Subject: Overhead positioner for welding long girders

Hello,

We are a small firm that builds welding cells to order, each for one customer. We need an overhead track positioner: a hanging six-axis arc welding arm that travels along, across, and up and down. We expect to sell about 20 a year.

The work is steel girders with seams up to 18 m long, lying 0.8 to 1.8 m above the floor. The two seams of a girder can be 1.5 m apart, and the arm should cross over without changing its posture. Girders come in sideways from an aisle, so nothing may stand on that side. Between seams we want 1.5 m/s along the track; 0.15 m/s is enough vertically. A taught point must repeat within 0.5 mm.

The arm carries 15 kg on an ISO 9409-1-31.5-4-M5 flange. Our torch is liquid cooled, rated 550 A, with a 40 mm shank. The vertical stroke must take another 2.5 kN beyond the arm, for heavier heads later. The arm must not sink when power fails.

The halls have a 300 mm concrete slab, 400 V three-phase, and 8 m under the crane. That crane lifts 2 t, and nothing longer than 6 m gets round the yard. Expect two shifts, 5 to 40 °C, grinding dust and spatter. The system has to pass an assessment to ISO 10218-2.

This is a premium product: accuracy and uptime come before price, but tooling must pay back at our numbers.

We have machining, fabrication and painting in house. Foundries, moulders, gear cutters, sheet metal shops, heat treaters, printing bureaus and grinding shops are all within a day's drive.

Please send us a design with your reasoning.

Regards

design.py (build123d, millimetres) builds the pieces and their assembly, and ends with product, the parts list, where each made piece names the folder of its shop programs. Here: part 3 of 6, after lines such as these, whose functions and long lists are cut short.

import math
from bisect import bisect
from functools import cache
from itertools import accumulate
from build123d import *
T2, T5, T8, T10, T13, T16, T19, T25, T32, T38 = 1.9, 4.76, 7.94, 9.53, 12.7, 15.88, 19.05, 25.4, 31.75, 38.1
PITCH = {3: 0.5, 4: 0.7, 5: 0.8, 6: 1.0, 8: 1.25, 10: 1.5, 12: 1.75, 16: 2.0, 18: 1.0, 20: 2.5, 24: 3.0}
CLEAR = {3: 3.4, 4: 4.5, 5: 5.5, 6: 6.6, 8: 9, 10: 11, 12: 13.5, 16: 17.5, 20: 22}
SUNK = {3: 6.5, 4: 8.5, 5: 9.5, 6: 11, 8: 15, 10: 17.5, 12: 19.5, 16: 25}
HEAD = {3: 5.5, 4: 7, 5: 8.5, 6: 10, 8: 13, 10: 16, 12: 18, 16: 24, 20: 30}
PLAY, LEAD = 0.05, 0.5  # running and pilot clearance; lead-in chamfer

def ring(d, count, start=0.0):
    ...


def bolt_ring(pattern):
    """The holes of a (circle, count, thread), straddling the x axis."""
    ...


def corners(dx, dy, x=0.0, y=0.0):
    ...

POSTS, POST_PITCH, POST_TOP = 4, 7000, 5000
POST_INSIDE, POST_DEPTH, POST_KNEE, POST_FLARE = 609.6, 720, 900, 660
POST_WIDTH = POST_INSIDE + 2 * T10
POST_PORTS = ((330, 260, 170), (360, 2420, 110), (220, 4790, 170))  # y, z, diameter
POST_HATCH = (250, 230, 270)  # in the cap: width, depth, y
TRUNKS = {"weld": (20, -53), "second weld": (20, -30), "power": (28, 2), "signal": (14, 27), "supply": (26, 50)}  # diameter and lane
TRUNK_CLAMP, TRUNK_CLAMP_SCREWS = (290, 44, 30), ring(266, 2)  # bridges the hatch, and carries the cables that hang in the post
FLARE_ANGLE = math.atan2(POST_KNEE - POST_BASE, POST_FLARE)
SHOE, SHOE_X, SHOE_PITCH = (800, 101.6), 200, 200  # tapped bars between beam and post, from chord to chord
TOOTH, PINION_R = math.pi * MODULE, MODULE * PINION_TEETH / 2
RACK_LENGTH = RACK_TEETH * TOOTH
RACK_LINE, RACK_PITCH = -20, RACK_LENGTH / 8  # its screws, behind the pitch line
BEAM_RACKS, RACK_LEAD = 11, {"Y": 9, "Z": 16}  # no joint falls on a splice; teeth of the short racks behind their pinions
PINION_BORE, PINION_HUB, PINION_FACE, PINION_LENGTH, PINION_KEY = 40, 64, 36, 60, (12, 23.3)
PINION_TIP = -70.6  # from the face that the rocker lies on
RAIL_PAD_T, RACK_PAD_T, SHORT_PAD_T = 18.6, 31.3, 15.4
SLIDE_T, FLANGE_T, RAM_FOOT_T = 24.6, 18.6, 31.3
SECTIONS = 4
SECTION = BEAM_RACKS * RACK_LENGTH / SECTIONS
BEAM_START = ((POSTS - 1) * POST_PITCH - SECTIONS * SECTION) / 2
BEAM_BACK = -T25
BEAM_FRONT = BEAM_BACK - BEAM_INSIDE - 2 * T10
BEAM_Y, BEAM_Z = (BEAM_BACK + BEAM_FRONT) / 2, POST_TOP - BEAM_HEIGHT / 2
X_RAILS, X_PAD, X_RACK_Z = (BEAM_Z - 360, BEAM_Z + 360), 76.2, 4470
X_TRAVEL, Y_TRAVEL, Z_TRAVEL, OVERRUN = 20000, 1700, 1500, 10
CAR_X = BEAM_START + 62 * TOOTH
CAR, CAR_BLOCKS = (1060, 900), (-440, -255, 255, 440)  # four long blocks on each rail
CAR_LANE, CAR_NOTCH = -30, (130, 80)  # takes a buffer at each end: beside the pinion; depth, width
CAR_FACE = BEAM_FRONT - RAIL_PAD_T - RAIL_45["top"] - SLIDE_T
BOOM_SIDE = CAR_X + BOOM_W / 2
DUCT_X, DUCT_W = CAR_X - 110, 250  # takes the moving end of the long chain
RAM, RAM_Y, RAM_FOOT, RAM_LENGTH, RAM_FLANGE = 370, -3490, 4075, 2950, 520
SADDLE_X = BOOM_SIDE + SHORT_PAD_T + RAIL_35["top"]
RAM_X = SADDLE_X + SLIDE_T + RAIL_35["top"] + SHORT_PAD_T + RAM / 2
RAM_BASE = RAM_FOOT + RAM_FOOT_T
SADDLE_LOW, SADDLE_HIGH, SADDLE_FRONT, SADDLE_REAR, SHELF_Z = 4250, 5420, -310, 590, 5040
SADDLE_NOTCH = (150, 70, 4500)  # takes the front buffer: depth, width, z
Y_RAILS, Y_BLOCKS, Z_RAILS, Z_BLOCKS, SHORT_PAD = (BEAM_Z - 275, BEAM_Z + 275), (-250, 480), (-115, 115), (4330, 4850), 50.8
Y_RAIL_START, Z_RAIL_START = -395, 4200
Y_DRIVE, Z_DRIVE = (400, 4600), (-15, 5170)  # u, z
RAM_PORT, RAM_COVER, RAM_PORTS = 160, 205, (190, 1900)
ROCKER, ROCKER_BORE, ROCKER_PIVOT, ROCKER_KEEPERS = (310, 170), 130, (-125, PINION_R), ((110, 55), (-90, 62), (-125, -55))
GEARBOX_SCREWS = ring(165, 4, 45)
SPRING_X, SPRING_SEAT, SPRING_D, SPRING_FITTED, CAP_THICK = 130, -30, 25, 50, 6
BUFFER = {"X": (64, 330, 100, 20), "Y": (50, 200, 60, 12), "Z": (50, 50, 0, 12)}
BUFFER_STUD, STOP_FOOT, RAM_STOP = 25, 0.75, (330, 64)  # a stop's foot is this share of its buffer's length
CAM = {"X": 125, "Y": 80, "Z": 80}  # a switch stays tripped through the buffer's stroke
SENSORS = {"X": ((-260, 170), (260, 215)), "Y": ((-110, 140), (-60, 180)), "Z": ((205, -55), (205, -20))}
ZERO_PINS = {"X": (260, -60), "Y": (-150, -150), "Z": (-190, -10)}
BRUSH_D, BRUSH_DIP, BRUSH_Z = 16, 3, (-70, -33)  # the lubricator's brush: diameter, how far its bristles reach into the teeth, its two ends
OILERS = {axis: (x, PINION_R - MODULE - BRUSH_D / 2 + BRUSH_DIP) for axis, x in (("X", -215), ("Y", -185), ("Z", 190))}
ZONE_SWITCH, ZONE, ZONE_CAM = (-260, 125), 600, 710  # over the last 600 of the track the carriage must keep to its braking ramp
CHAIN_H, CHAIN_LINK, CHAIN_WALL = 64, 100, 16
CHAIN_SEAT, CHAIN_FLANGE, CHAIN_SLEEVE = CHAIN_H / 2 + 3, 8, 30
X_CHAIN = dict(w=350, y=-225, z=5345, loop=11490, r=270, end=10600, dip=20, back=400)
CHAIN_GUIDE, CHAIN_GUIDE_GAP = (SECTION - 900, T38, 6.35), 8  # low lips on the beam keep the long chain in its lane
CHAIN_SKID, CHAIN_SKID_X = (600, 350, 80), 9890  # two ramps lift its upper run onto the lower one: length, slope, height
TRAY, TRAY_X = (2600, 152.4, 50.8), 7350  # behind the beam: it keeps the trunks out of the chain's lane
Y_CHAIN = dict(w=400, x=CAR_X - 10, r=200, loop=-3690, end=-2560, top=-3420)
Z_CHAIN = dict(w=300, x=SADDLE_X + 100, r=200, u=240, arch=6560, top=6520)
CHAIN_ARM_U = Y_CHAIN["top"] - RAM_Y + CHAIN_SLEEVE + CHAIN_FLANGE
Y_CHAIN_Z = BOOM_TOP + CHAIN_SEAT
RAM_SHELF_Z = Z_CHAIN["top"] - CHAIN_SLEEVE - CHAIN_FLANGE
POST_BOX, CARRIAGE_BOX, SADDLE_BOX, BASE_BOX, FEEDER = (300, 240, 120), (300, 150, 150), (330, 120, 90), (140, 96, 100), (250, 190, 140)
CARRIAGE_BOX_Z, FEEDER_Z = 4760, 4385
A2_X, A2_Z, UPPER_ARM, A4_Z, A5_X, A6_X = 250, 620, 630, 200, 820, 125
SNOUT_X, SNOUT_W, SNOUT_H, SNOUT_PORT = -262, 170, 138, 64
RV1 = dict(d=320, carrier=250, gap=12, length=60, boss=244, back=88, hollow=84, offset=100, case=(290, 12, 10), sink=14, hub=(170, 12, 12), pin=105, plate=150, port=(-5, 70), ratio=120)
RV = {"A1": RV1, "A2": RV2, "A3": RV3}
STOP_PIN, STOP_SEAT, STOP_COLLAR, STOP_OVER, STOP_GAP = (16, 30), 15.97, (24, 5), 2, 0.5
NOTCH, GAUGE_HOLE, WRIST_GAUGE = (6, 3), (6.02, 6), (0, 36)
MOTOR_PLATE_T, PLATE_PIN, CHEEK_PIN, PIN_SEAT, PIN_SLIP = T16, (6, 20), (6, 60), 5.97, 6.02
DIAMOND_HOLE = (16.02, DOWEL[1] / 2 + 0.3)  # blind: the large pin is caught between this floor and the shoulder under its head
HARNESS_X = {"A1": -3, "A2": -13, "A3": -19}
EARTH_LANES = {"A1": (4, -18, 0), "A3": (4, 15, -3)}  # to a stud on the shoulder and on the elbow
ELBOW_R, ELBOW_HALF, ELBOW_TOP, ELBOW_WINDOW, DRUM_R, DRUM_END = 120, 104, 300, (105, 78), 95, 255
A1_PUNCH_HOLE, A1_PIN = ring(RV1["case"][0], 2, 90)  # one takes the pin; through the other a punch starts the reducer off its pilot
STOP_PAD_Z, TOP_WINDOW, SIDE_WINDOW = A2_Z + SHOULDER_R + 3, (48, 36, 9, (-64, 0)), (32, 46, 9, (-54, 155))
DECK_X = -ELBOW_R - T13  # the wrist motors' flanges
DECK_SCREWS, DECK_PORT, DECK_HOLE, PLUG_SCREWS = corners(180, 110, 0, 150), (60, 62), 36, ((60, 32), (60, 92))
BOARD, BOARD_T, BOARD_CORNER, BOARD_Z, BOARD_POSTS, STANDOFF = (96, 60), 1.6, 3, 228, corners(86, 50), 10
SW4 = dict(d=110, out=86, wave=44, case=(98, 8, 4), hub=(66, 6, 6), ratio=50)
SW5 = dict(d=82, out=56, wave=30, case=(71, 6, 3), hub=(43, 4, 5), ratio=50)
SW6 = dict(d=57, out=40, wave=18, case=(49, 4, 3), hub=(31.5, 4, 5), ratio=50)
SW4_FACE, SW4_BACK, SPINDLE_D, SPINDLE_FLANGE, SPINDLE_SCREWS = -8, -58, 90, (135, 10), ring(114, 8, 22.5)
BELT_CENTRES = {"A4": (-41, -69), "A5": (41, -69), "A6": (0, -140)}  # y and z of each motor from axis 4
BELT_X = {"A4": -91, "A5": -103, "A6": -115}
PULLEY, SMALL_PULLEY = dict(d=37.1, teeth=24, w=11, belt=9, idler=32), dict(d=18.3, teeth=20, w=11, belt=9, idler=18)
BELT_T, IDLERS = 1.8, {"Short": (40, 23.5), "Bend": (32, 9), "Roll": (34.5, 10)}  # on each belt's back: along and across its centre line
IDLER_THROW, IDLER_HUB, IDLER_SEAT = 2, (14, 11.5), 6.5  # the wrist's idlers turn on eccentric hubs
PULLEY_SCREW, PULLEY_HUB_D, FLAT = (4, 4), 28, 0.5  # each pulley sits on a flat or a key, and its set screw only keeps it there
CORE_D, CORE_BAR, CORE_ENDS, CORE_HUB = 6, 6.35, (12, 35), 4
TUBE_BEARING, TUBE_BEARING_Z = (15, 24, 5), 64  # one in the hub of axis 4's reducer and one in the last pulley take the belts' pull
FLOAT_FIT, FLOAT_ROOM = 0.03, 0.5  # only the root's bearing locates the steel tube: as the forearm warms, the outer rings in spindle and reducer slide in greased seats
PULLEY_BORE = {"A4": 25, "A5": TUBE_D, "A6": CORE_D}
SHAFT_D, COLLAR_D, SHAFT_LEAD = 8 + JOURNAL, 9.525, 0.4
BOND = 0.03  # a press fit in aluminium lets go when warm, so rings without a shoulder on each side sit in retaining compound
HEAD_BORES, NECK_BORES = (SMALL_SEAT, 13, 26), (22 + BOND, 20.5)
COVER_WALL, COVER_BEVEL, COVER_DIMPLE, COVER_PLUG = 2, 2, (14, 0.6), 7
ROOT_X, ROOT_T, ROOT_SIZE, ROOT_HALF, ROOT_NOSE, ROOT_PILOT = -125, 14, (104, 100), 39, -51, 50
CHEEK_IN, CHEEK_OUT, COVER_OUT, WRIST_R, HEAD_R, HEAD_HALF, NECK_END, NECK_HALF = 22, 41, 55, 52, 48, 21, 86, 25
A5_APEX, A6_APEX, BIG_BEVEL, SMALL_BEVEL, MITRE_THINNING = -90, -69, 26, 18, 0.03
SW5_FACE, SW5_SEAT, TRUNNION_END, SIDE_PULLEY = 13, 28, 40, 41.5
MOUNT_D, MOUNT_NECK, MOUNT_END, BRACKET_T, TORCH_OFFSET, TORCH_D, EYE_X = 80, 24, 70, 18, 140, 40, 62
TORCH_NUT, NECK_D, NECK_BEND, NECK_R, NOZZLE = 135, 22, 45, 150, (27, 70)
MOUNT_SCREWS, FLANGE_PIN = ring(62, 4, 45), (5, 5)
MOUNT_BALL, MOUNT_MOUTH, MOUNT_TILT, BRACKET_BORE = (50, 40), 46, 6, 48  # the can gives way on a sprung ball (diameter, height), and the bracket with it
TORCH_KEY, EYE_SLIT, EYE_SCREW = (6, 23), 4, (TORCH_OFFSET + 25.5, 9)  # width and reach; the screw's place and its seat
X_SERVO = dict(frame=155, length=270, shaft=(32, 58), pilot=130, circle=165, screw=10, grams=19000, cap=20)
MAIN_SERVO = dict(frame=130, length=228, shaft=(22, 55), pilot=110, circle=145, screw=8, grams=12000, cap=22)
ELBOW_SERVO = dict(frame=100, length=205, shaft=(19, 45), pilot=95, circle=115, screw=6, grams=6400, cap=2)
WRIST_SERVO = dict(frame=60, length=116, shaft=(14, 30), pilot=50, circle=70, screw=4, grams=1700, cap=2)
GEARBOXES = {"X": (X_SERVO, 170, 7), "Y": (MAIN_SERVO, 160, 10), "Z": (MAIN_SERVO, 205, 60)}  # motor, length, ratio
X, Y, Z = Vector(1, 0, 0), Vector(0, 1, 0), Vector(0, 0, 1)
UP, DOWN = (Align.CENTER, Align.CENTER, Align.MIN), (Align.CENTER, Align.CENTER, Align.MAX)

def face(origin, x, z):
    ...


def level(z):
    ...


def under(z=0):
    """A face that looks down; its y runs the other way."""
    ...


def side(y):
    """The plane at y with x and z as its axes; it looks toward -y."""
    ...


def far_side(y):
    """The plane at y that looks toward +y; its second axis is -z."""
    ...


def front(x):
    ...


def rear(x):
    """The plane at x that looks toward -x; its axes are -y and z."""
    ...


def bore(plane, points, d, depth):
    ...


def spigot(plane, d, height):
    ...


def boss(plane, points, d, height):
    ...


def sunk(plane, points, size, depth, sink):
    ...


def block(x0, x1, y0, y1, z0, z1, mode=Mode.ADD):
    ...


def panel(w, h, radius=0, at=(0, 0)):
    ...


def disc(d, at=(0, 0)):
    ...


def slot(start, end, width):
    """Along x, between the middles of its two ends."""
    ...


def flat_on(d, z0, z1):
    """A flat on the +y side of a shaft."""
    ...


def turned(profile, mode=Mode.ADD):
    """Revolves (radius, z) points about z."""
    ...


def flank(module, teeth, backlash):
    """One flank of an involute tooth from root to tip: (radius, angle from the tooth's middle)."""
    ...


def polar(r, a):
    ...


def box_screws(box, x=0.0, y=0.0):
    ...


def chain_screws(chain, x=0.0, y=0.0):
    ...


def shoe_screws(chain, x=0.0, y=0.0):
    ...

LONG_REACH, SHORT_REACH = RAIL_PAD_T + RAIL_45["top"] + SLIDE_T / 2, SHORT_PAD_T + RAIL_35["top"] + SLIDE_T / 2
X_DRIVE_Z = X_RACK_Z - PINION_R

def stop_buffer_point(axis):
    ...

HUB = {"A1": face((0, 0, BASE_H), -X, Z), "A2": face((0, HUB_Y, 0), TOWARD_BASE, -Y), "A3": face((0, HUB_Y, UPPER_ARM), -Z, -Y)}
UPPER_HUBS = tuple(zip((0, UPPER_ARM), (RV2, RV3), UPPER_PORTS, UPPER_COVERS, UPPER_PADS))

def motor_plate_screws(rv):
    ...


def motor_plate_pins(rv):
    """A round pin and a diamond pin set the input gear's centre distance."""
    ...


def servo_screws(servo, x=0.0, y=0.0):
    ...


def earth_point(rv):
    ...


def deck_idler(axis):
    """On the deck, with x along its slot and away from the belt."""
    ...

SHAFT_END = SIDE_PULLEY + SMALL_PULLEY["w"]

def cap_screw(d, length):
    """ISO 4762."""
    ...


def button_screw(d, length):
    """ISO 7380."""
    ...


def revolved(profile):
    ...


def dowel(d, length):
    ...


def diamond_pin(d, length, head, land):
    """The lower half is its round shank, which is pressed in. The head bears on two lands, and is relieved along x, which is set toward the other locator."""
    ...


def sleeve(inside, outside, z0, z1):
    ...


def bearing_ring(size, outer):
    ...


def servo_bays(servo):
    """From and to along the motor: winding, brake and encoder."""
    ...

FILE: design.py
def servo_plugs(servo):
    """The mouths of the power and encoder plugs, which face the flange: place and diameter."""
    f, n = servo["frame"], servo["length"]
    return [((f / 2 + 0.11 * f + 3, out * 0.17 * f, n - 0.5 * f - 10), size * f + 2) for out, size in ((1, 0.19), (-1, 0.15))]


def servo_case(servo):
    """z = 0 is the flange's face; the shaft points to -z."""
    f, n, s = servo["frame"], servo["length"], servo["screw"]
    bays = servo_bays(servo)
    with BuildSketch() as body:
        Rectangle(f - 2, f - 2)
        Rectangle(*[servo["circle"] - HEAD[s] - 2] * 2, rotation=45, mode=Mode.INTERSECT)
    with BuildPart() as part:
        extrude(panel(f, f, 12 if f > 80 else 6), 12)
        extrude(body.sketch, n)
        boss(under(), [(0, 0)], servo["pilot"], 3)
        boss(level(n), [(0, 0)], 0.5 * f, servo["cap"])
        bore(level(n + servo["cap"]), [(0, 0)], 0.36 * f, 1)
        if f > 80:  # the end cover's lugs and screws
            lugs = corners(0.42 * f, 0.93 * f)
            boss(level(n - 8), lugs, 0.11 * f, 8)
            boss(level(n), lugs, 0.055 * f, 2)
        for (x, y, z), d in servo_plugs(servo):
            boss(level(z), [(x, y)], d, 0.4 * f)
            block(f / 2 - 2, x, y - 0.4 * d, y + 0.4 * d, z + 0.2 * f, z + 0.38 * f)
        bore(level(12), servo_screws(servo), CLEAR[s], 12)
        for low, high in bays:
            bore(level(high), [(0, 0)], 0.84 * f, high - low)
        bore(level(bays[2][0]), [(0, 0)], servo["shaft"][0] + PLAY, n)
    return part.part


def servo_stator(servo):
    low, high = servo_bays(servo)[0]
    return sleeve(0.48 * servo["frame"] + 1, 0.84 * servo["frame"], low, high)


def servo_brake(servo):
    low, high = servo_bays(servo)[1]
    return sleeve(servo["shaft"][0] + 1, 0.84 * servo["frame"], low, high)


def servo_encoder(servo):
    low, high = servo_bays(servo)[2]
    with BuildPart() as part:
        boss(level(low), [(0, 0)], 0.84 * servo["frame"], 3)
        boss(level(low), [(0, 0)], 0.6 * servo["frame"], high - low)
        bore(under(low), [(0, 0)], servo["shaft"][0] + 1, 12)
    return part.part


def shaft_key(d, gap=0.0):
    """Width, and height from the axis."""
    return (5 if d < 17 else 6 if d < 25 else 10) + gap, d / 2 + (2 if d < 17 else 2.5) + gap


def servo_rotor(servo):
    (d, out), (winding, _, encoder) = servo["shaft"], servo_bays(servo)
    with BuildPart() as part:
        r = 0.24 * servo["frame"]
        turned([(0, -out), (d / 2, -out), (d / 2, winding[0] + 0.1), (r, winding[0] + 0.1), (r, winding[1] - 0.1), (d / 2, winding[1] - 0.1), (d / 2, encoder[0] + 10), (0, encoder[0] + 10)])
        w, h = shaft_key(d)
        block(0, h, -w / 2, w / 2, 3 - out, -12 if d > 15 else -6)
    return part.part


def input_gear(servo, z0, z1):
    """A reducer's input gear, keyed on the motor's shaft; its teeth stay undrawn."""
    d = servo["shaft"][0]
    with BuildPart() as part:
        add(sleeve(d, d + 8, z0, z1))
        w, h = shaft_key(d, 0.02)
        block(0, h, -w / 2, w / 2, z0, z1, Mode.SUBTRACT)
    return part.part


def gearbox_case(axis):
    """z = 0 lies on the rocker."""
    servo, n, _ = GEARBOXES[axis]
    with BuildPart() as part:
        extrude(panel(142, 142, 10), 20)
        boss(under(), [(0, 0)], ROCKER_BORE, 12)
        boss(level(0), [(0, 0)], 134, n)
        extrude(level(n - 24) * panel(*[max(servo["frame"], 136)] * 2, 10), 24)
        bore(level(20), GEARBOX_SCREWS, 10, 20)
        bore(level(n), servo_screws(servo), servo["screw"], 24)
        bore(level(n), [(0, 0)], servo["pilot"] + PLAY, 4)
        bore(level(n), [(0, 0)], servo["shaft"][0] + 8 + PLAY, 62)
        bore(level(n - 62), [(0, 0)], 110 + PLAY, n - 82)
        bore(level(20), [(0, 0)], 55 + PLAY, 32)
    return part.part


def gearbox_output(axis):
    top, tip = GEARBOXES[axis][1] - 62.1, PINION_TIP - T25
    with BuildPart() as part:
        turned([(0, tip), (PINION_BORE / 2, tip), (PINION_BORE / 2, tip + PINION_LENGTH), (27.5, tip + PINION_LENGTH), (27.5, 20.1), (55, 20.1), (55, top), (0, top)])
        block(0, PINION_KEY[1] - 0.3, 0.02 - PINION_KEY[0] / 2, PINION_KEY[0] / 2 - 0.02, tip + 3, tip + PINION_LENGTH - 3)
    return part.part


def gearbox_input(axis):
    servo, n, _ = GEARBOXES[axis]
    return input_gear(servo, n - 61.9, n - 6)


def race(inside, outside, z0, z1, rib=None, groove=None, deep=1.0):
    """A ring of a reducer. A rib on it runs in the groove of the next ring, as its bearing."""
    a, b = inside / 2 + PLAY * bool(groove), outside / 2
    right = [(b, rib[0]), (b + deep, rib[0]), (b + deep, rib[1]), (b, rib[1])] if rib else []
    left = [(a, groove[1] + PLAY), (a + deep, groove[1] + PLAY), (a + deep, groove[0] - PLAY), (a, groove[0] - PLAY)] if groove else []
    return revolved([(a, z0), (b, z0), *right, (b, z1), (a, z1), *left])


def cycloid_carrier(rv):
    """z = 0 is the output face."""
    with BuildPart() as part:
        add(race(rv["hollow"], rv["carrier"], 0, rv["length"] - 14.1, rib=(rv["gap"] + 10, rv["gap"] + 22), deep=5))
        bore(under(), bolt_ring(rv["hub"]), rv["hub"][2], 26)
        bore(level(DIAMOND_HOLE[1]), [(rv["pin"], 0)], *DIAMOND_HOLE)
    return part.part


def cycloid_case(axis, servo):
    rv = RV[axis]
    n, size = rv["length"], rv["case"][2]
    with BuildPart() as part:
        add(race(rv["carrier"], rv["d"], rv["gap"], n, groove=(rv["gap"] + 10, rv["gap"] + 22), deep=5))
        add(sleeve(rv["hollow"], rv["carrier"] + 2, n - 14, n))
        add(sleeve(rv["hollow"], rv["boss"], n, rv["back"]))
        sunk(under(rv["gap"]), bolt_ring(rv["case"]), size, n - rv["gap"], rv["sink"])
        bore(level(rv["back"]), [(rv["offset"], 0)], servo["shaft"][0] + 8 + PLAY, rv["back"])
        bore(under(n - 14), [(rv["offset"], 0)], servo["shaft"][0] + 10 + PLAY, 4)
        bore(level(rv["back"]), motor_plate_screws(rv), 8, 18)
        bore(level(rv["back"]), motor_plate_pins(rv), PIN_SEAT, PLATE_PIN[1] / 2)
        bore(level(rv["gap"] + 20), [stop_buffer_point(axis)], STOP_SEAT, 20)
        if rv is RV1:
            bore(level(n), [(0, -A1_PIN[1])], *DIAMOND_HOLE)
            block(-NOTCH[0] / 2, NOTCH[0] / 2, -rv["d"] / 2, NOTCH[1] - rv["d"] / 2, rv["gap"], rv["gap"] + 10, Mode.SUBTRACT)
    return part.part


def stop_buffer():
    """z = 0 lies on the reducer's case."""
    r, (d, t) = STOP_PIN[0] / 2, STOP_COLLAR
    return revolved([(0, -t), (d / 2, -t), (d / 2, 0), (r, 0), (r, 17), (r - 1, 18), (0, 18)])


def cycloid_input(rv, servo):
    d, low = servo["shaft"][0], rv["length"] - 14 - rv["back"] - MOTOR_PLATE_T
    with BuildPart() as part:
        add(input_gear(servo, low, -MOTOR_PLATE_T))
        add(sleeve(d + 6, d + 10, low, low + 4 - PLAY))
    return part.part


def wave_case(sw, z0, z1, sink=0.0, from_output=False):
    with BuildPart() as part:
        add(race(sw["out"], sw["d"], z0, z1, groove=((z0 + z1) / 2 - 3, (z0 + z1) / 2 + 1)))
        plane = under(z0) if from_output else level(z1)
        bore(plane, bolt_ring(sw["case"]), CLEAR[sw["case"][2]], z1 - z0)
        if sink:
            bore(plane, bolt_ring(sw["case"]), SUNK[sw["case"][2]], sink)
    return part.part


def wave_output(sw, z1, case, wave, grip):
    with BuildPart() as part:
        add(race(sw["wave"], sw["out"], 0, z1, rib=(sum(case) / 2 - 3, sum(case) / 2 + 1), groove=wave))
        sunk(level(z1), bolt_ring(sw["hub"]), sw["hub"][2], z1, z1 - grip)
    return part.part


def a4_wave():
    """Its hollow input shaft carries the tube's bearing, close to the pulleys."""
    seat_d, floor, pulley_z = TUBE_BEARING[1] + FLOAT_FIT, TUBE_BEARING_Z + TUBE_BEARING[2] + FLOAT_ROOM, SW4_FACE - BELT_X["A4"] - PULLEY["w"]
    with BuildPart() as part:
        add(race(seat_d, SW4["wave"], 8, 48, rib=(20, 30)))
        add(sleeve(seat_d, 30, 48, floor))
        add(sleeve(21, 30, floor, pulley_z))
        add(sleeve(18, PULLEY_BORE["A4"], pulley_z, pulley_z + PULLEY["w"]))
        flat_on(PULLEY_BORE["A4"], pulley_z, pulley_z + PULLEY["w"])
    return part.part


SW5_CASE = (SW5_SEAT - SW5_FACE, CHEEK_OUT - SW5_FACE)


def a5_wave():
    with BuildPart() as part:
        add(race(0, SW5["wave"], 2, SW5_CASE[1] - 1, rib=(3, 6)))
        boss(level(2), [(0, 0)], 8, SHAFT_END - SW5_FACE - 2)
        flat_on(8, SW5_CASE[1], SHAFT_END - SW5_FACE)
    return part.part


def a6_case():
    """Its back has a pilot for the neck's bore."""
    with BuildPart() as part:
        add(wave_case(SW6, 13, 39, 3.5, True))
        boss(level(36.2), [(0, 0)], SW6["out"] + 1, 2.8)
        spigot(level(39), NECK_BORES[0] - PLAY, 4)
        bore(level(43), [(0, 0)], COLLAR_D + 1, 7)
        block(-0.5, 0.5, SW6["out"] / 2, SW6["d"] / 2, 13, 13.5, Mode.SUBTRACT)  # zero mark
    return part.part


def a6_wave():
    """Slides onto the neck shaft's flat."""
    with BuildPart() as part:
        add(race(8 + BOND, SW6["wave"], 16, 36, rib=(24, 30)))
        block(-3, 3, (8 + BOND) / 2 - FLAT, 5, 16, 36)
    return part.part


def tool_flange():
    """ISO 9409-1-31.5-4-M5."""
    with BuildPart() as part:
        add(race(SW6["wave"], SW6["out"], 0, 36, rib=(23, 27), groove=(24, 30)))
        boss(level(4), [(0, 0)], 20, 11)
        bore(under(), [(0, 0)], 20, 4)
        bore(under(), bolt_ring(SW6["hub"]), 5, 11)
        bore(under(), [(0, SW6["hub"][0] / 2)], FLANGE_PIN[0] + 0.02, FLANGE_PIN[1] + 1)
        block(-0.5, 0.5, SW6["out"] / 2 - 0.5, SW6["out"] / 2, 7, 13, Mode.SUBTRACT)  # zero mark
    return part.part


def bevel_gear(teeth, shaft_d, hub_d, end):
    """A mitre gear of module 1 with its apex at the origin, pressed on its shaft to a depth gauge."""
    r, root, c = teeth / 2, 1.25 / math.sqrt(2), math.sqrt(2)
    toe = 1 - (4.5 if teeth > 20 else 3.6) / (r * c)
    points = flank(1, teeth * c, MITRE_THINNING)
    points = [(points[0][0] - 0.25, points[0][1]), points[-6], points[-4], points[-3], points[-2], points[-1]]
    heel = [Vector(r + (h := p * math.cos(a) - r * c) / c, p * math.sin(a), r - h / c) for p, a in [(p, -a) for p, a in points] + points[::-1]]
    tooth = Solid.make_loft([Wire.make_polygon([p * k for p in heel]) for k in (toe + 0.004, 0.996)], True)
    with BuildPart() as part:
        inside = shaft_d / 2 - 0.01
        turned([(inside, toe * (r + root)), (toe * (r - root), toe * (r + root)), (r - root, r + root), (r - 2, r + 2), (hub_d / 2, r + 2), (hub_d / 2, end), (inside, end)])
        with PolarLocations(0, teeth):
            add(tooth)
    return part.part


def pulley_screw_at(kind, hub):
    return kind["w"] + hub - 6 if hub else kind["w"] / 2


def pulley(kind, shaft_d, hub=0):
    """Flanged behind; those on the wrist's long shafts in front too. The bore has a flat, or a keyway for a motor."""
    r, w, inside, keyed = kind["d"] / 2, kind["w"], shaft_d + 0.02, shaft_d == WRIST_SERVO["shaft"][0]
    rims = [w - 0.8] + [0] * (kind is PULLEY and not keyed)
    with BuildPart() as part:
        Cylinder(r, w, align=UP)
        bore(level(w), ring(2 * r - 0.5, kind["teeth"], 180 / kind["teeth"]), 0.58 * math.pi * kind["d"] / kind["teeth"], w)
        for z in rims:
            boss(level(z), [(0, 0)], 2 * r + 4, 0.8)
        if hub:
            boss(level(w), [(0, 0)], PULLEY_HUB_D, hub)
        bore(level(w + hub), [(0, 0)], inside, w + hub)
        if keyed:
            wide, high = shaft_key(shaft_d, 0.02)
            block(0, high, -wide / 2, wide / 2, 0, w + hub, Mode.SUBTRACT)
        else:
            block(-inside / 3, inside / 3, inside / 2 - FLAT, inside / 2, 0, w + hub)
        if shaft_d == CORE_D:  # it runs on a bearing on the tube's end
            bore(under(), [(0, 0)], TUBE_BEARING[1] + BOND, TUBE_BEARING[2])
            bore(under(), [(0, 0)], 21, TUBE_BEARING[2] + 0.5)
        bore(face((0, r + 2, pulley_screw_at(kind, hub)), X, Y), [(0, 0)], PULLEY_SCREW[0], r + 2)
    return part.part


def belt_loop(r, centres, idler, idler_r):
    """Round two pulleys on the x axis, and under an idler that presses the upper run in."""
    (u, s), reach = idler, r + idler_r
    a, b = (math.atan2(s, run) + math.acos(reach / math.hypot(run, s)) for run in (u, centres - u))
    with BuildSketch() as loop:
        with BuildLine():
            first, last = Vector(polar(1, a)), Vector(polar(1, math.pi - b))
            ThreePointArc(first * r, (-r, 0), (0, -r))
            Line((0, -r), (centres, -r))
            ThreePointArc((centres, -r), (centres + r, 0), Vector(centres, 0) + last * r)
            Line(Vector(centres, 0) + last * r, Vector(u, s) - last * idler_r)
            ThreePointArc(Vector(u, s) - last * idler_r, (u, s - idler_r), Vector(u, s) - first * idler_r)
            Line(Vector(u, s) - first * idler_r, first * r)
        make_face()
    return loop.sketch


def toothed_belt(kind, centres, idler=None):
    r, back = kind["d"] / 2, kind["idler"] / 2
    with BuildPart() as part:
        with BuildSketch(level((kind["w"] - kind["belt"]) / 2)):
            for grow, mode in ((BELT_T, Mode.ADD), (0, Mode.SUBTRACT)):
                add(belt_loop(r + grow, centres, idler, back + BELT_T - grow) if idler else slot(0, centres, 2 * (r + grow)), mode=mode)
        extrude(amount=kind["belt"])
    return part.part


def idler_roller(kind):
    return race(IDLER_HUB[0], kind["idler"], 1, 11, groove=(4, 7), deep=0.5)


def idler_hub():
    """Eccentric: a key in its hexagon turns it about its screw."""
    d, high = IDLER_HUB
    with BuildPart() as part:
        add(race(0, d, 0, high, rib=(4, 7), deep=0.5))
        bore(level(high), [(IDLER_THROW, 0)], 4.2, high)
        bore(level(high), [(IDLER_THROW, 0)], HEAD[4] + 0.5, high - IDLER_SEAT)
        with BuildSketch(level(high)), Locations((-4.3, 0)):
            RegularPolygon(1.25, 6, major_radius=False, rotation=30)
        extrude(amount=-4, mode=Mode.SUBTRACT)
    return part.part


def idler_post(height):
    """Stands on the deck, this far under z = 0."""
    with BuildPart() as part:
        add(race(0, IDLER_HUB[0], -height, IDLER_HUB[1], rib=(4, 7), deep=0.5))
        bore(under(-height), [(0, 0)], 6, 12)
    return part.part


def cover_plug():
    r = COVER_PLUG / 2 + 0.1
    return revolved([(0, -1.4), (r, -1.4), (r, 0), (4.75, 0), (4.75, 0.8), (3, 2), (0, 2.2)])


def junction_box(size, screw=8):
    """Stands on z = 0 on a flange of 6; its lid has a seam all round."""
    w, h, depth = size
    with BuildPart() as part:
        extrude(panel(w, h, 5), 6)
        extrude(panel(w - 40, h - 4, 8), depth - 14)
        extrude(panel(w - 43, h - 7, 7), depth - 12)
        extrude(level(depth - 12) * panel(w - 40, h - 4, 8), 12)
        chamfer(part.faces().sort_by(Axis.Z)[-1].edges(), 3)
        bore(level(6), box_screws(size), CLEAR[screw], 6)
    return part.part


def buffer(d, length, stroke, stud):
    r, body = d / 2, length - stroke - 20
    ram = [(r, body), (0.18 * d, body), (0.18 * d, length - 18), (r - 4, length - 18), (r - 4, length)] if stroke else [(r, length - 8), (r - 8, length)]
    return revolved([(0, -BUFFER_STUD), (stud / 2, -BUFFER_STUD), (stud / 2, 0), (r, 0), *ram, (0, length)])


def rack_oiler():
    """A cartridge on a threaded stem; the brush at its end wipes the rack's teeth."""
    with BuildPart() as part:
        turned([(0, BRUSH_Z[1]), (5, BRUSH_Z[1]), (5, -30), (9, -30), (9, 8), (22, 20), (22, 82), (19, 88), (0, 88)])
        with BuildSketch():
            RegularPolygon(12, 6, major_radius=False)
        extrude(amount=8)
    return part.part


def oiler_brush():
    r, (tip, root) = BRUSH_D / 2, BRUSH_Z
    return revolved([(0, tip), (r, tip), (r, root), (0, root)])


def proximity_switch():
    with BuildPart() as part:
        turned([(0, -68.5), (9, -68.5), (9, 22), (7, 22), (7, 45), (0, 45)])
        with BuildSketch():
            RegularPolygon(12, 6, major_radius=False)
        extrude(amount=4)
    return part.part


def zero_pin():
    """Drawn pulled back, in its rest position."""
    with BuildPart() as part:
        turned([(0, -68), (5, -68), (5, -62), (9, -62), (9, 16), (7, 16), (7, 30), (16, 36), (16, 44), (0, 47)])
        with BuildSketch():
            RegularPolygon(11, 6, major_radius=False)
        extrude(amount=14)
    return part.part


def wire_feeder():
    with BuildPart() as part:
        add(junction_box(FEEDER))
        boss(side(-FEEDER[1] / 2 + 4), [(60, 90)], 44, 34)  # torch socket
        boss(level(FEEDER[2]), [(-50, 20), (0, 20)], 30, 4)
    return part.part


def deck_plug():
    with BuildPart() as part:
        extrude(panel(44, 72, 5), 4)
        extrude(panel(40, 46, 5), 26)
        bore(level(4), [(x - DECK_PORT[0], y - DECK_PORT[1]) for x, y in PLUG_SCREWS], CLEAR[4], 4)
    return part.part


def harness_clamp(port, middle, leads):
    """A slit rubber plug in a motor plate's port; it grips each cable, so that the twist stays between two clamps."""
    with BuildPart() as part:
        extrude(disc(port + 1, (0, middle)), MOTOR_PLATE_T / 2, both=True)
        for d, x, y in leads:
            bore(level(MOTOR_PLATE_T / 2), [(x, y)], d, MOTOR_PLATE_T)
    return part.part


def trunk_clamp():
    length, width, height = TRUNK_CLAMP
    with BuildPart() as part:
        extrude(panel(length, width, 6), height)
        for d, lane in TRUNKS.values():
            bore(level(height), [(lane, 0)], d, height)
        bore(level(height), TRUNK_CLAMP_SCREWS, CLEAR[8], height)
    return part.part


def board_standoff():
    with BuildPart() as part:
        with BuildSketch():
            RegularPolygon(2.75, 6, major_radius=False)
        extrude(amount=STANDOFF)
        boss(under(), [(0, 0)], 3, 6)
        bore(level(STANDOFF), [(0, 0)], 3, 7)
    return part.part


def walk(moves):
    """Places along a path of (length, turn in degrees) that starts along x: a function from distance to (x, y, heading)."""
    def at(s):
        x = y = a = 0.0
        for length, turn in moves:
            step = min(s, length)
            bend = math.radians(turn) * step / length
            chord = step * math.sin(bend / 2) / (bend / 2) if bend else step
            x, y, a, s = x + chord * math.cos(a + bend / 2), y + chord * math.sin(a + bend / 2), a + bend, s - step
        return x, y, math.degrees(a)
    return at


def bend(radius, turn):
    return radius * math.radians(abs(turn)), turn


X_CHAIN_LOW = POST_TOP + T13 + CHAIN_SEAT


def x_chain_moves():
    c, dip = X_CHAIN, math.radians(X_CHAIN["dip"])
    slope = (2 * c["r"] - (c["r"] + c["back"]) * (1 - math.cos(dip)) - c["z"] + X_CHAIN_LOW) / math.sin(dip)
    kink = c["loop"] - (c["r"] + c["back"]) * math.sin(dip) - slope * math.cos(dip)
    return [(c["loop"] - c["end"], 0), bend(c["r"], 180 + c["dip"]), (slope, 0), bend(c["back"], -c["dip"]), (kink - DUCT_X - DUCT_W / 2, 0)]

CHAIN_MOVES = {"X": x_chain_moves(),
               "Y": [(Y_CHAIN["end"] - Y_CHAIN["loop"], 0), bend(Y_CHAIN["r"], 180), (Y_CHAIN["top"] - Y_CHAIN["loop"], 0)],
               "Z": [(Z_CHAIN["arch"] - SHELF_Z - T13, 0), bend(Z_CHAIN["r"], 180), (Z_CHAIN["arch"] - Z_CHAIN["top"], 0)]}


def chain_end(axis):
    """At the path's end, with z along it and x across the chain."""
    x, y, a = walk(CHAIN_MOVES[axis])(sum(length for length, _ in CHAIN_MOVES[axis]))
    return face((x, y, 0), Z, (*polar(1, math.radians(a)), 0))


def chain_flange(chain):
    """Lies under z = 0."""
    with BuildPart() as part:
        extrude(panel(chain["w"] + 10, 110, 6), -CHAIN_FLANGE)
        block(CHAIN_WALL - chain["w"] / 2, chain["w"] / 2 - CHAIN_WALL, 6 - CHAIN_H / 2, CHAIN_H / 2 - 6, -CHAIN_FLANGE, 0, Mode.SUBTRACT)
        bore(level(0), chain_screws(chain), CLEAR[8], CHAIN_FLANGE)
    return part.part


def chain_sleeve(chain):
    """The moving end's bracket; z = 0 is the last link's end."""
    with BuildPart() as part:
        block(-chain["w"] / 2 - 4, chain["w"] / 2 + 4, -CHAIN_H / 2 - 4, CHAIN_H / 2 + 4, -20, CHAIN_SLEEVE)
        block(-chain["w"] / 2 - PLAY, chain["w"] / 2 + PLAY, -CHAIN_H / 2 - PLAY, CHAIN_H / 2 + PLAY, -20, CHAIN_SLEEVE, Mode.SUBTRACT)
        add(Pos(0, 0, CHAIN_SLEEVE + CHAIN_FLANGE) * chain_flange(chain))
    return part.part


def chain_shoe(chain, gap):
    """The fixed end's bracket, under the first link."""
    w = chain["w"] / 2
    with BuildPart() as part:
        block(-20, 100, -CHAIN_SEAT, -CHAIN_H / 2 - gap, -w - 25, w + 25)
        for out in (-1, 1):
            block(-20, 100, -CHAIN_SEAT, CHAIN_H / 2 - 8, out * (w + gap), out * (w + 5))
        bore(far_side(-CHAIN_H / 2 - gap), shoe_screws(chain, 40), CLEAR[8], 5)
    return part.part


def energy_chain(axis, chain):
    """Side links and crossbars."""
    moves, w = CHAIN_MOVES[axis], chain["w"]
    at, marks = walk(moves), [0, *accumulate(length for length, _ in moves)]
    with BuildLine() as path:
        for (a, b), (_, turn) in zip(zip(marks, marks[1:]), moves):
            ThreePointArc(at(a)[:2], at((a + b) / 2)[:2], at(b)[:2]) if turn else Line(at(a)[:2], at(b)[:2])
    bands = []
    for height in (CHAIN_H, CHAIN_H - 12):
        with BuildSketch() as band:
            trace(path.line, height)
        bands.append(band.sketch)
    joints = [Pos(*at(s)[:2]) * Rot(0, 0, at(s)[2]) for s in range(CHAIN_LINK + 30, int(marks[-1]) - 40, CHAIN_LINK)]
    with BuildPart() as part:
        extrude(bands[0], w / 2, both=True)
        extrude(bands[1], w / 2 - CHAIN_WALL, both=True, mode=Mode.SUBTRACT)
        with Locations(*joints):
            Box(22, CHAIN_H + 8, w - 2 * CHAIN_WALL - 2, mode=Mode.SUBTRACT)
        with Locations(*joints), Locations((0, 0, w / 2), (0, 0, -w / 2)):
            Cylinder(21, 5, mode=Mode.SUBTRACT)
        if axis == "X":
            add(chain_end(axis) * chain_flange(chain))
        elif axis == "Y":
            add(chain_shoe(chain, -0.5))
        else:
            add(face((0, 0, 0), Z, -X) * chain_flange(chain))
    return part.part


def mount_stem():
    """The collision mount's fixed part, on the tool flange."""
    (d, z), top = MOUNT_BALL, MOUNT_BALL[1] + 12
    with BuildPart() as part:
        turned([(0, -3), (9.98, -3), (9.98, 0), (SW6["out"] / 2, 0), (SW6["out"] / 2, z), (0, z)])
        with Locations((0, 0, z)):
            Sphere(d / 2)
        split(bisect_by=level(top), keep=Keep.BOTTOM)
        sunk(level(top), bolt_ring(SW6["hub"]), 5, top, top - MOUNT_NECK - 7)
        boss(under(), [(SW6["hub"][0] / 2, 0)], *FLANGE_PIN)
    return part.part


def collision_mount():
    """The can, which gives way; its springs, detents and switch stay undrawn."""
    (d, z), r = MOUNT_BALL, MOUNT_D / 2
    with BuildPart() as part:
        turned([(0, MOUNT_NECK), (r, MOUNT_NECK), (r, 31), (r - 0.6, 31), (r - 0.6, 32), (r, 32), (r, MOUNT_END - 3), (r - 3, MOUNT_END), (4, MOUNT_END), (4, MOUNT_END + 2), (0, MOUNT_END + 2)])
        with Locations((0, 0, z)):
            Sphere(d / 2 + PLAY, mode=Mode.SUBTRACT)
        bore(level(z), [(0, 0)], MOUNT_MOUTH, z - MOUNT_NECK)
        bore(level(MOUNT_END), bolt_ring(SW6["hub"]), SUNK[5], MOUNT_END - z)
        bore(under(MOUNT_NECK), MOUNT_SCREWS, 5, 12)
        for x, y in ring(MOUNT_D, 4, 30):  # the sunk heads of its own screws
            bore(face((x, y, z), Z, (x, y, 0)), [(0, 0)], 6, 2)
    return part.part


def torch_body():
    """With the key that clocks it, and the neck's fluted nut."""
    r, seat, (wide, reach) = TORCH_D / 2, EYE_X + BRACKET_T, TORCH_KEY
    with BuildPart() as part:
        turned([(0, -10), (r - 3, -10), (r, -4), (r, seat), (r + 4, seat), (r + 4, TORCH_NUT - 3), (r + 1, TORCH_NUT), (0, TORCH_NUT)])
        block(-reach, 0, 0.01 - wide / 2, wide / 2 - 0.01, EYE_X + 1, seat)
        bore(level(TORCH_NUT), ring(TORCH_D + 12, 8), 9, 38)
    return part.part


def torch_relief():
    ribs = [(r, -10 - 50 - 9 * k - dz) for k in range(9) for r, dz in ((20, 0), (20, 5), (17, 5), (17, 9))]
    with BuildPart() as part:
        turned([(0, -10), (20, -10), *ribs, (0, ribs[-1][1])])
        boss(side(-15), [(0, -30)], 9, 17)  # the collision switch's plug
    return part.part


NECK_ARC = NECK_R * (1 - math.cos(math.radians(NECK_BEND)))
NECK_MOVES = [(25, 0), bend(NECK_R, NECK_BEND), ((TORCH_OFFSET - NECK_ARC) / math.sin(math.radians(NECK_BEND)) - NOZZLE[1], 0)]


def neck_point(s):
    """The swan neck turns toward the flange's axis, where the wire comes out."""
    along, across, a = walk(NECK_MOVES)(s)
    return face((-across, 0, TORCH_NUT + along), Y, (-math.sin(math.radians(a)), 0, math.cos(math.radians(a))))


def torch_neck():
    a, b, c = accumulate(length for length, _ in NECK_MOVES)
    with BuildLine() as path:
        Line(neck_point(0).origin, neck_point(a).origin)
        ThreePointArc(*(neck_point(s).origin for s in (a, (a + b) / 2, b)))
        Line(neck_point(b).origin, neck_point(c).origin)
    with BuildPart() as part:
        sweep(neck_point(0) * disc(NECK_D), path.line)
    return part.part


def torch_nozzle():
    r, n = NOZZLE[0] / 2, NOZZLE[1]
    return revolved([(0, 0), (r, 0), (r, n - 24), (r - 3.5, n), (r - 5, n), (r - 2, n - 26), (4, n - 26), (4, n - 6), (1, n - 2), (0, n - 2)])


# ======================================================================== where things stand
def at(origin, x, z):
    return face(origin, x, z).location


def spots(frame, points, z=0.0):
    return [frame * Pos(x, y, z) for x, y in points]


def each(frames, places):
    return [frame * place for frame in frames for place in places]


FLIP = Rot(180, 0, 0)
POST_AT = [Pos(k * POST_PITCH, 0, 0) for k in range(POSTS)]
SECTION_AT = [Pos(BEAM_START + k * SECTION, 0, 0) for k in range(SECTIONS)]
POST_SIDES = [at((x, 0, 0), Y, X) for x in (-POST_WIDTH / 2, POST_INSIDE / 2)]
POST_BOX_AT = POST_AT[1] * at((POST_WIDTH / 2, *POST_PORTS[0][:2]), Y, X)
TRUNK_CLAMP_AT = POST_AT[1] * at((0, POST_HATCH[2], POST_TOP), Y, Z)
FLARE_WAY = Vector(0, math.cos(FLARE_ANGLE), math.sin(FLARE_ANGLE))
SHOE_AT = each(POST_AT, [at((out * SHOE_X, BEAM_BACK, BEAM_Z - SHOE[0] / 2), Z, Y) for out in (-1, 1)])
SPLICE_AT = [frame * at((0, BEAM_Y, BEAM_Z), Y, X) for frame in SECTION_AT[1:]]
X_PAD_AT = each(SECTION_AT, [at((0, BEAM_FRONT, z), X, -Y) for z in X_RAILS])
MID_SECTION_AT = each(X_PAD_AT, [Pos(SECTION / 2, 0, RAIL_PAD_T)])
LONG_RAIL_AT, END_RAIL_AT = MID_SECTION_AT[:-2], each(MID_SECTION_AT[:2], [Rot(0, 0, 180)]) + MID_SECTION_AT[-2:]
GUIDE_AT = each(SECTION_AT, [at(((SECTION - CHAIN_GUIDE[0]) / 2, X_CHAIN["y"] + out * (X_CHAIN["w"] / 2 + CHAIN_GUIDE_GAP + CHAIN_GUIDE[2] / 2) + CHAIN_GUIDE[2] / 2, POST_TOP + T38 / 2), X, -Y) for out in (-1, 1)])
SKID_AT = [at((CHAIN_SKID_X, X_CHAIN["y"] + out * (X_CHAIN["w"] - CHAIN_WALL) / 2 + T16 / 2, POST_TOP), X, -Y) for out in (-1, 1)]
TRAY_AT = Pos(TRAY_X, BEAM_BACK + TRAY[1] / 2, POST_TOP - TRAY[2])
CARRIAGE = at((CAR_X, CAR_FACE, BEAM_Z), X, -Y)
SADDLE = at((SADDLE_X, RAM_Y, 0), Y, X)
BOOM_RAIL_AT = [at((BOOM_SIDE + SHORT_PAD_T, RAM_Y + Y_RAIL_START, z), Y, X) for z in Y_RAILS]
SHORT_RAIL_AT = [at((RAM_X - RAM / 2 - SHORT_PAD_T, RAM_Y + u, Z_RAIL_START), Z, -X) for u in Z_RAILS]
DRIVE = {"X": CARRIAGE * Pos(0, X_DRIVE_Z - BEAM_Z), "Y": SADDLE * Pos(*Y_DRIVE, SLIDE_T), "Z": at((SADDLE_X, RAM_Y + Z_DRIVE[0], Z_DRIVE[1]), Z, -X)}
DRIVES, TRAVEL = list(DRIVE.values()), {"X": X_TRAVEL, "Y": Y_TRAVEL, "Z": Z_TRAVEL}
OILER_AT = [DRIVE[a] * Pos(*OILERS[a]) for a in DRIVE]
# in each drive's coordinates: the structure's face; the moving plate's two edges, and the lane of the buffers
TRACK = {"X": -LONG_REACH - SLIDE_T / 2, "Y": -SHORT_REACH - SLIDE_T / 2, "Z": -SHORT_REACH - SLIDE_T / 2}
ENDS = {"X": (CAR_NOTCH[0] - CAR[0] / 2, CAR[0] / 2 - CAR_NOTCH[0], CAR_LANE),
        "Y": (SADDLE_FRONT + SADDLE_NOTCH[0] - Y_DRIVE[0], SADDLE_REAR - Y_DRIVE[0], SADDLE_NOTCH[2] - Y_DRIVE[1]),
        "Z": (SADDLE_LOW - Z_DRIVE[1], SADDLE_HIGH - Z_DRIVE[1], -5)}
ON_EDGE = at((0, T38 / 2, 0), X, -Y)
SHORT_RACK_PADS = [DRIVE[a] * Pos(-teeth * TOOTH, PINION_R - RACK_LINE, TRACK[a]) for a, teeth in RACK_LEAD.items()]
RACK_AT = ([at((BEAM_START + (k + 1) * RACK_LENGTH, BEAM_FRONT - RACK_PAD_T, X_RACK_Z), -X, -Y) for k in range(BEAM_RACKS)]
           + [pad * Pos(RACK_LENGTH, RACK_LINE, SHORT_PAD_T) * Rot(0, 0, 180) for pad in SHORT_RACK_PADS])
ZONE_CAM_AT = [DRIVE["X"] * Pos(ZONE_SWITCH[0] + x - OVERRUN, ZONE_SWITCH[1], TRACK["X"]) for x in (ZONE - ZONE_CAM, X_TRAVEL - ZONE)]
SPRING_AT = [d * at((SPRING_X, SPRING_SEAT - SPRING_FITTED, T25 / 2), X, Y) for d in DRIVES]
PINION_AT = [d * Pos(0, 0, PINION_TIP) for d in DRIVES]
GEARBOX_AT = {a: DRIVE[a] * Pos(0, 0, T25) for a in DRIVE}
CARRIAGE_BOX_AT = CARRIAGE * Pos(0, CARRIAGE_BOX_Z - BEAM_Z)
CHAIN_ARM_AT = at((Y_CHAIN["x"], RAM_Y + CHAIN_ARM_U + T13, Y_CHAIN_Z + 2 * Y_CHAIN["r"]), X, -Y)
SADDLE_BOX_AT = CHAIN_ARM_AT * Rot(0, 180, 0)
CHAIN_AT = {"X": at((X_CHAIN["end"], X_CHAIN["y"], X_CHAIN_LOW), X, -Y), "Y": at((Y_CHAIN["x"], Y_CHAIN["end"], Y_CHAIN_Z), -Y, -X),
            "Z": at((Z_CHAIN["x"], RAM_Y + Z_CHAIN["u"] + 2 * Z_CHAIN["r"], SHELF_Z + T13), Z, X)}
CHAIN_END = {a: CHAIN_AT[a] * chain_end(a).location for a in CHAIN_AT}
CHAIN_PAD_AT = Pos(X_CHAIN["end"] + 40, X_CHAIN["y"], POST_TOP)
SHELF_AT = [Pos(Z_CHAIN["x"], RAM_Y + Z_CHAIN["u"] + 2 * Z_CHAIN["r"], SHELF_Z), Pos(Z_CHAIN["x"], RAM_Y + Z_CHAIN["u"], RAM_SHELF_Z - T13)]
RAM_COVER_AT = [at((RAM_X, RAM_Y - RAM / 2, RAM_BASE + z), Z, -Y) for z in RAM_PORTS] + [Pos(RAM_X, RAM_Y, RAM_BASE + RAM_LENGTH + T13)]
FEEDER_AT = at((RAM_X, RAM_Y + RAM / 2, FEEDER_Z), -X, Y)
BOXES = {"post": (POST_BOX_AT, POST_BOX), "carriage": (CARRIAGE_BOX_AT, CARRIAGE_BOX), "saddle": (SADDLE_BOX_AT, SADDLE_BOX), "ram": (FEEDER_AT, FEEDER)}


def stop_places(axis):
    (low, high, lane), length = ENDS[axis], BUFFER[axis][1]
    return [DRIVE[axis] * at((x - way * (length + T38), lane, TRACK[axis]), Z, X * way) for x, way in ((low - OVERRUN, 1), (high + TRAVEL[axis] - OVERRUN, -1))]


def buffer_places(axis):
    return [place * Pos(-TRACK[axis] - SLIDE_T / 2, 0, T38) for place in stop_places(axis)]


def cam_places(axis):
    ((x0, y0), (x1, y1)), half = SENSORS[axis], CAM[axis] / 2
    middles = (x0 - half - 4, y0), (x1 + TRAVEL[axis] - 2 * OVERRUN + half + 4, y1), ZERO_PINS[axis]
    return [DRIVE[axis] * Pos(x - half, y, TRACK[axis]) for x, y in middles]


ARM = at((RAM_X, RAM_Y, RAM_FOOT), -Y, -Z)
UPPER = ARM * Pos(A2_X, 0, A2_Z)
ELBOW = UPPER * Pos(0, 0, UPPER_ARM)
ROLL = ELBOW * Pos(0, 0, A4_Z)
WRIST = ROLL * Pos(A5_X, 0, 0)
TOOL = WRIST * at((A6_X, 0, 0), -Z, X)
DECK = ELBOW * rear(-ELBOW_R).location
BASE_BOX_AT = ARM * at((SNOUT_X, 0, SNOUT_H / 2), -Y, -X)
RV_AT = {a: link * HUB[a].location for a, link in (("A1", ARM), ("A2", UPPER), ("A3", UPPER))}
CLAMP_AT = {a: RV_AT[a] * at((HARNESS_X[a], 0, RV[a]["back"] + MOTOR_PLATE_T / 2), across, heading) for a, across, heading in (("A1", -Y, Z), ("A2", Y, -Z), ("A3", Y, Z))}
STUD_AT = {a: RV_AT[a] * Pos(*earth_point(RV[a]), RV[a]["back"] + MOTOR_PLATE_T) for a in EARTH_LANES}
SW4_AT, SW5_AT, SW6_AT = ROLL * rear(SW4_FACE).location, WRIST * far_side(SW5_FACE).location, WRIST * rear(A6_X).location
SERVO = {"X": X_SERVO, "Y": MAIN_SERVO, "Z": MAIN_SERVO, "A1": MAIN_SERVO, "A2": MAIN_SERVO, "A3": ELBOW_SERVO, "A4": WRIST_SERVO, "A5": WRIST_SERVO, "A6": WRIST_SERVO}
MOTOR_AT = {**{a: GEARBOX_AT[a] * Pos(0, 0, GEARBOXES[a][1]) * Rot(0, 0, turn) for a, turn in (("X", 0), ("Y", 0), ("Z", 90))},
            **{a: RV_AT[a] * Pos(RV[a]["offset"], 0, RV[a]["back"] + MOTOR_PLATE_T) * Rot(0, 0, turn) for a, turn in (("A1", 180), ("A2", 0), ("A3", 180))},
            **{a: DECK * Pos(-y, A4_Z + z, T13) * Rot(0, 0, 180 if a == "A6" else 90) for a, (y, z) in BELT_CENTRES.items()}}
MAIN_MOTORS, WRIST_MOTORS = ([MOTOR_AT[a] for a in SERVO if SERVO[a] is kind] for kind in (MAIN_SERVO, WRIST_SERVO))
BELT_AT = {a: ROLL * at((BELT_X[a] + PULLEY["w"], 0, 0), (0, y, z), -X) for a, (y, z) in BELT_CENTRES.items()}
SHAFT_PULLEY_AT = {a: ROLL * rear(BELT_X[a] + PULLEY["w"]).location for a in BELT_X}
MOTOR_PULLEY_AT = {a: MOTOR_AT[a] * Pos(0, 0, DECK_X - BELT_X[a] - PULLEY["w"]) for a in BELT_X}
PULLEY_HUB, SHAFT_HUB = {a: BELT_X[a] - DECK_X - 3.7 for a in BELT_X}, {"A4": 0, "A5": 0, "A6": CORE_HUB}
IDLER_POST = {a: BELT_X[a] + ELBOW_R - 0.5 for a in ("A4", "A5")}
DECK_IDLER_AT = {a: DECK * deck_idler(a).location * FLIP * Pos(0, 0, height) for a, height in IDLER_POST.items()}
TUBE_BEARING_AT = [SW4_AT * Pos(0, 0, TUBE_BEARING_Z), SHAFT_PULLEY_AT["A6"]]
LID_AT = [UPPER * at((0, pad, z), X, Y) for z, _, _, _, pad in UPPER_HUBS]
STOP_PAD_AT = ARM * Pos(A2_X, 90, STOP_PAD_Z)
BOARD_AT = DECK * Pos(0, BOARD_Z, T13 + STANDOFF)
SPINDLE_AT = ROLL * front(SW4_FACE).location
BEND_SIDE, ROLL_SIDE = (lambda y, x=0: WRIST * at((x, y, 0), X, Y)), (lambda y, x=0: WRIST * at((x, -y, 0), X, -Y))
SIDE_PULLEY_AT = [BEND_SIDE(SIDE_PULLEY), BEND_SIDE(SIDE_PULLEY, A5_APEX), ROLL_SIDE(SIDE_PULLEY), ROLL_SIDE(SIDE_PULLEY, A6_APEX)]
TURNED_ROUND = Pos(0, 0, SMALL_PULLEY["w"]) * Rot(0, 180, 0)  # a belt's two pulleys have their flanges on opposite sides
SIDE_IDLER_AT = [way(CHEEK_OUT, apex) * Pos(*IDLERS[name]) for way, apex, name in ((BEND_SIDE, A5_APEX, "Bend"), (ROLL_SIDE, A6_APEX, "Roll"))]
SMALL_BEARING_AT = ([BEND_SIDE(y, A5_APEX) for y in (CHEEK_IN, CHEEK_OUT - 5)] + [ROLL_SIDE(y, A6_APEX) for y in (CHEEK_IN, CHEEK_OUT - 5)]
                    + [ROLL_SIDE(y) for y in (19, TRUNNION_END - 5)])
STRIP_AT = [way(ROOT_SIZE[0] / 2, ROOT_X + ROOT_T / 2) for way in (BEND_SIDE, ROLL_SIDE)]


def mitre_pair(apex, first, second, teeth):
    """Two mitre gears in mesh, their hubs along the two directions."""
    return WRIST * at((apex, 0, 0), second, first), WRIST * at((apex, 0, 0), first, second) * Rot(0, 0, 180 / teeth)


BEND_MITRE, ROLL_MITRE, HEAD_MITRE = mitre_pair(A5_APEX, -X, Y, BIG_BEVEL), mitre_pair(A6_APEX, -X, -Y, SMALL_BEVEL), mitre_pair(0, -Y, X, SMALL_BEVEL)


def pulley_screw(place, kind, shaft_d, hub=0):
    tip = shaft_d / 2 - FLAT * (shaft_d != WRIST_SERVO["shaft"][0])
    return place * at((0, tip + PULLEY_SCREW[1], pulley_screw_at(kind, hub)), X, Y)


# ======================================================================== the list of pieces
STEEL, SHAFT_STEEL, CASTING, ALUMINIUM, SHEET = "structural steel S355", "steel C45", "aluminium A356", "aluminium 6061-T6", "steel DC01"
GEAR_STEEL, HARD_BAR, LIGHT_SHEET = "case-hardening steel 16MnCr5", "hardened shaft steel", "aluminium 5052-H32"
DARK, LIGHT, ORANGE, GRAPHITE, BLACK = "#2f3438 paint", "#b4b6b9 paint", "#dc5a10 paint", "#44484e paint", "#18181a paint"


def made(make, material, finish):
    return make(), {"folder": make.__name__[len("make_"):], "material": material, "finish": finish}


def bought(shape, name, finish="steel", material="steel", grams=None, threads=(), **more):
    return shape, {"bought": name, "finish": finish, "material": material, **({"grams": grams} if grams else {}), **({"threads": list(threads)} if threads else {}), **more}


def standard(shape, name):
    return shape, {"bought": name}


def cap(d, length):
    return standard(cap_screw(d, length), f"ISO4762 M{d}x{length}")


def button(d, length):
    return standard(button_screw(d, length), f"ISO7380 M{d}x{length}")


def threads(points, d, z0, z1, male=False):
    return [{"male": male, "d": d, "pitch": PITCH[d], "from": [x, y, z0], "to": [x, y, z1]} for x, y in points]


def pin(d, length):
    return standard(dowel(d, length), f"ISO2338 {d}x{length}")


def locating_pin(d, length, head, land):
    return bought(diamond_pin(d, length, head, land), f"hardened diamond locating pin {d} m6 x {length}, head {head}, lands {land}")


def buffer_unit(axis, title, finish, grams):
    return bought(buffer(*BUFFER[axis]), title, finish, grams=grams, threads=threads([(0, 0)], BUFFER[axis][3], 0, -BUFFER_STUD, True))


def switch_unit():
    return bought(proximity_switch(), "inductive safety switch M18 x 1, 24 V, range 8 mm", "nickel", grams=90, threads=threads([(0, 0)], 18, 0, -68, True))


def bearing(name, number, size, grams=None):
    if grams:
        return {f"{name} {side}": bought(bearing_ring(size, side == "outer ring"), f"ball bearing {number}-2RS", grams=round(share * grams)) for side, share in (("inner ring", 0.3), ("outer ring", 0.7))}
    return {f"{name} {side}": standard(bearing_ring(size, side == "outer ring"), f"BEARING {number}") for side in ("inner ring", "outer ring")}


SERVO_PARTS = ("case", "stator", "rotor", "brake", "encoder")


def servo_unit(name, servo, rating):
    title = f"AC servo motor {rating}, 3000 rpm and 5000 at most, with 24 V spring brake, absolute encoder and PTC thermal protector"
    parts = zip(SERVO_PARTS, (servo_case, servo_stator, servo_rotor, servo_brake, servo_encoder), (BLACK, "copper", "steel", "blackened steel", "green plastic"), (0.27, 0.38, 0.2, 0.12, 0.03))
    return {f"{name} {part}": bought(shape(servo), title, finish, grams=round(share * servo["grams"])) for part, shape, finish, share in parts}


def gearbox_unit(axis):
    servo, n, ratio = GEARBOXES[axis]
    title = f"planetary gearbox size 140, {ratio}:1, low backlash, lip sealed"
    return {f"{axis} gearbox case": bought(gearbox_case(axis), title, GRAPHITE, grams=60 * n, threads=threads(GEARBOX_SCREWS, 10, 0, 20) + threads(servo_screws(servo), servo["screw"], n, n - 24)),
            f"{axis} gearbox output": bought(gearbox_output(axis), title, grams=36 * n), f"{axis} gearbox input": bought(gearbox_input(axis), title)}


def cycloid_unit(axis, torque, grams):
    rv = RV[axis]
    title = f"hollow cycloidal reducer {torque} N m, {rv['ratio']}:1, with main bearings and shaft seal"
    return {f"{axis} reducer case": bought(cycloid_case(axis, SERVO[axis]), title, grams=0.55 * grams, threads=threads(motor_plate_screws(rv), 8, rv["back"], rv["back"] - 18)),
            f"{axis} reducer carrier": bought(cycloid_carrier(rv), title, grams=0.44 * grams, threads=threads(bolt_ring(rv["hub"]), rv["hub"][2], 0, 26)),
            f"{axis} reducer input": bought(cycloid_input(rv, SERVO[axis]), title)}
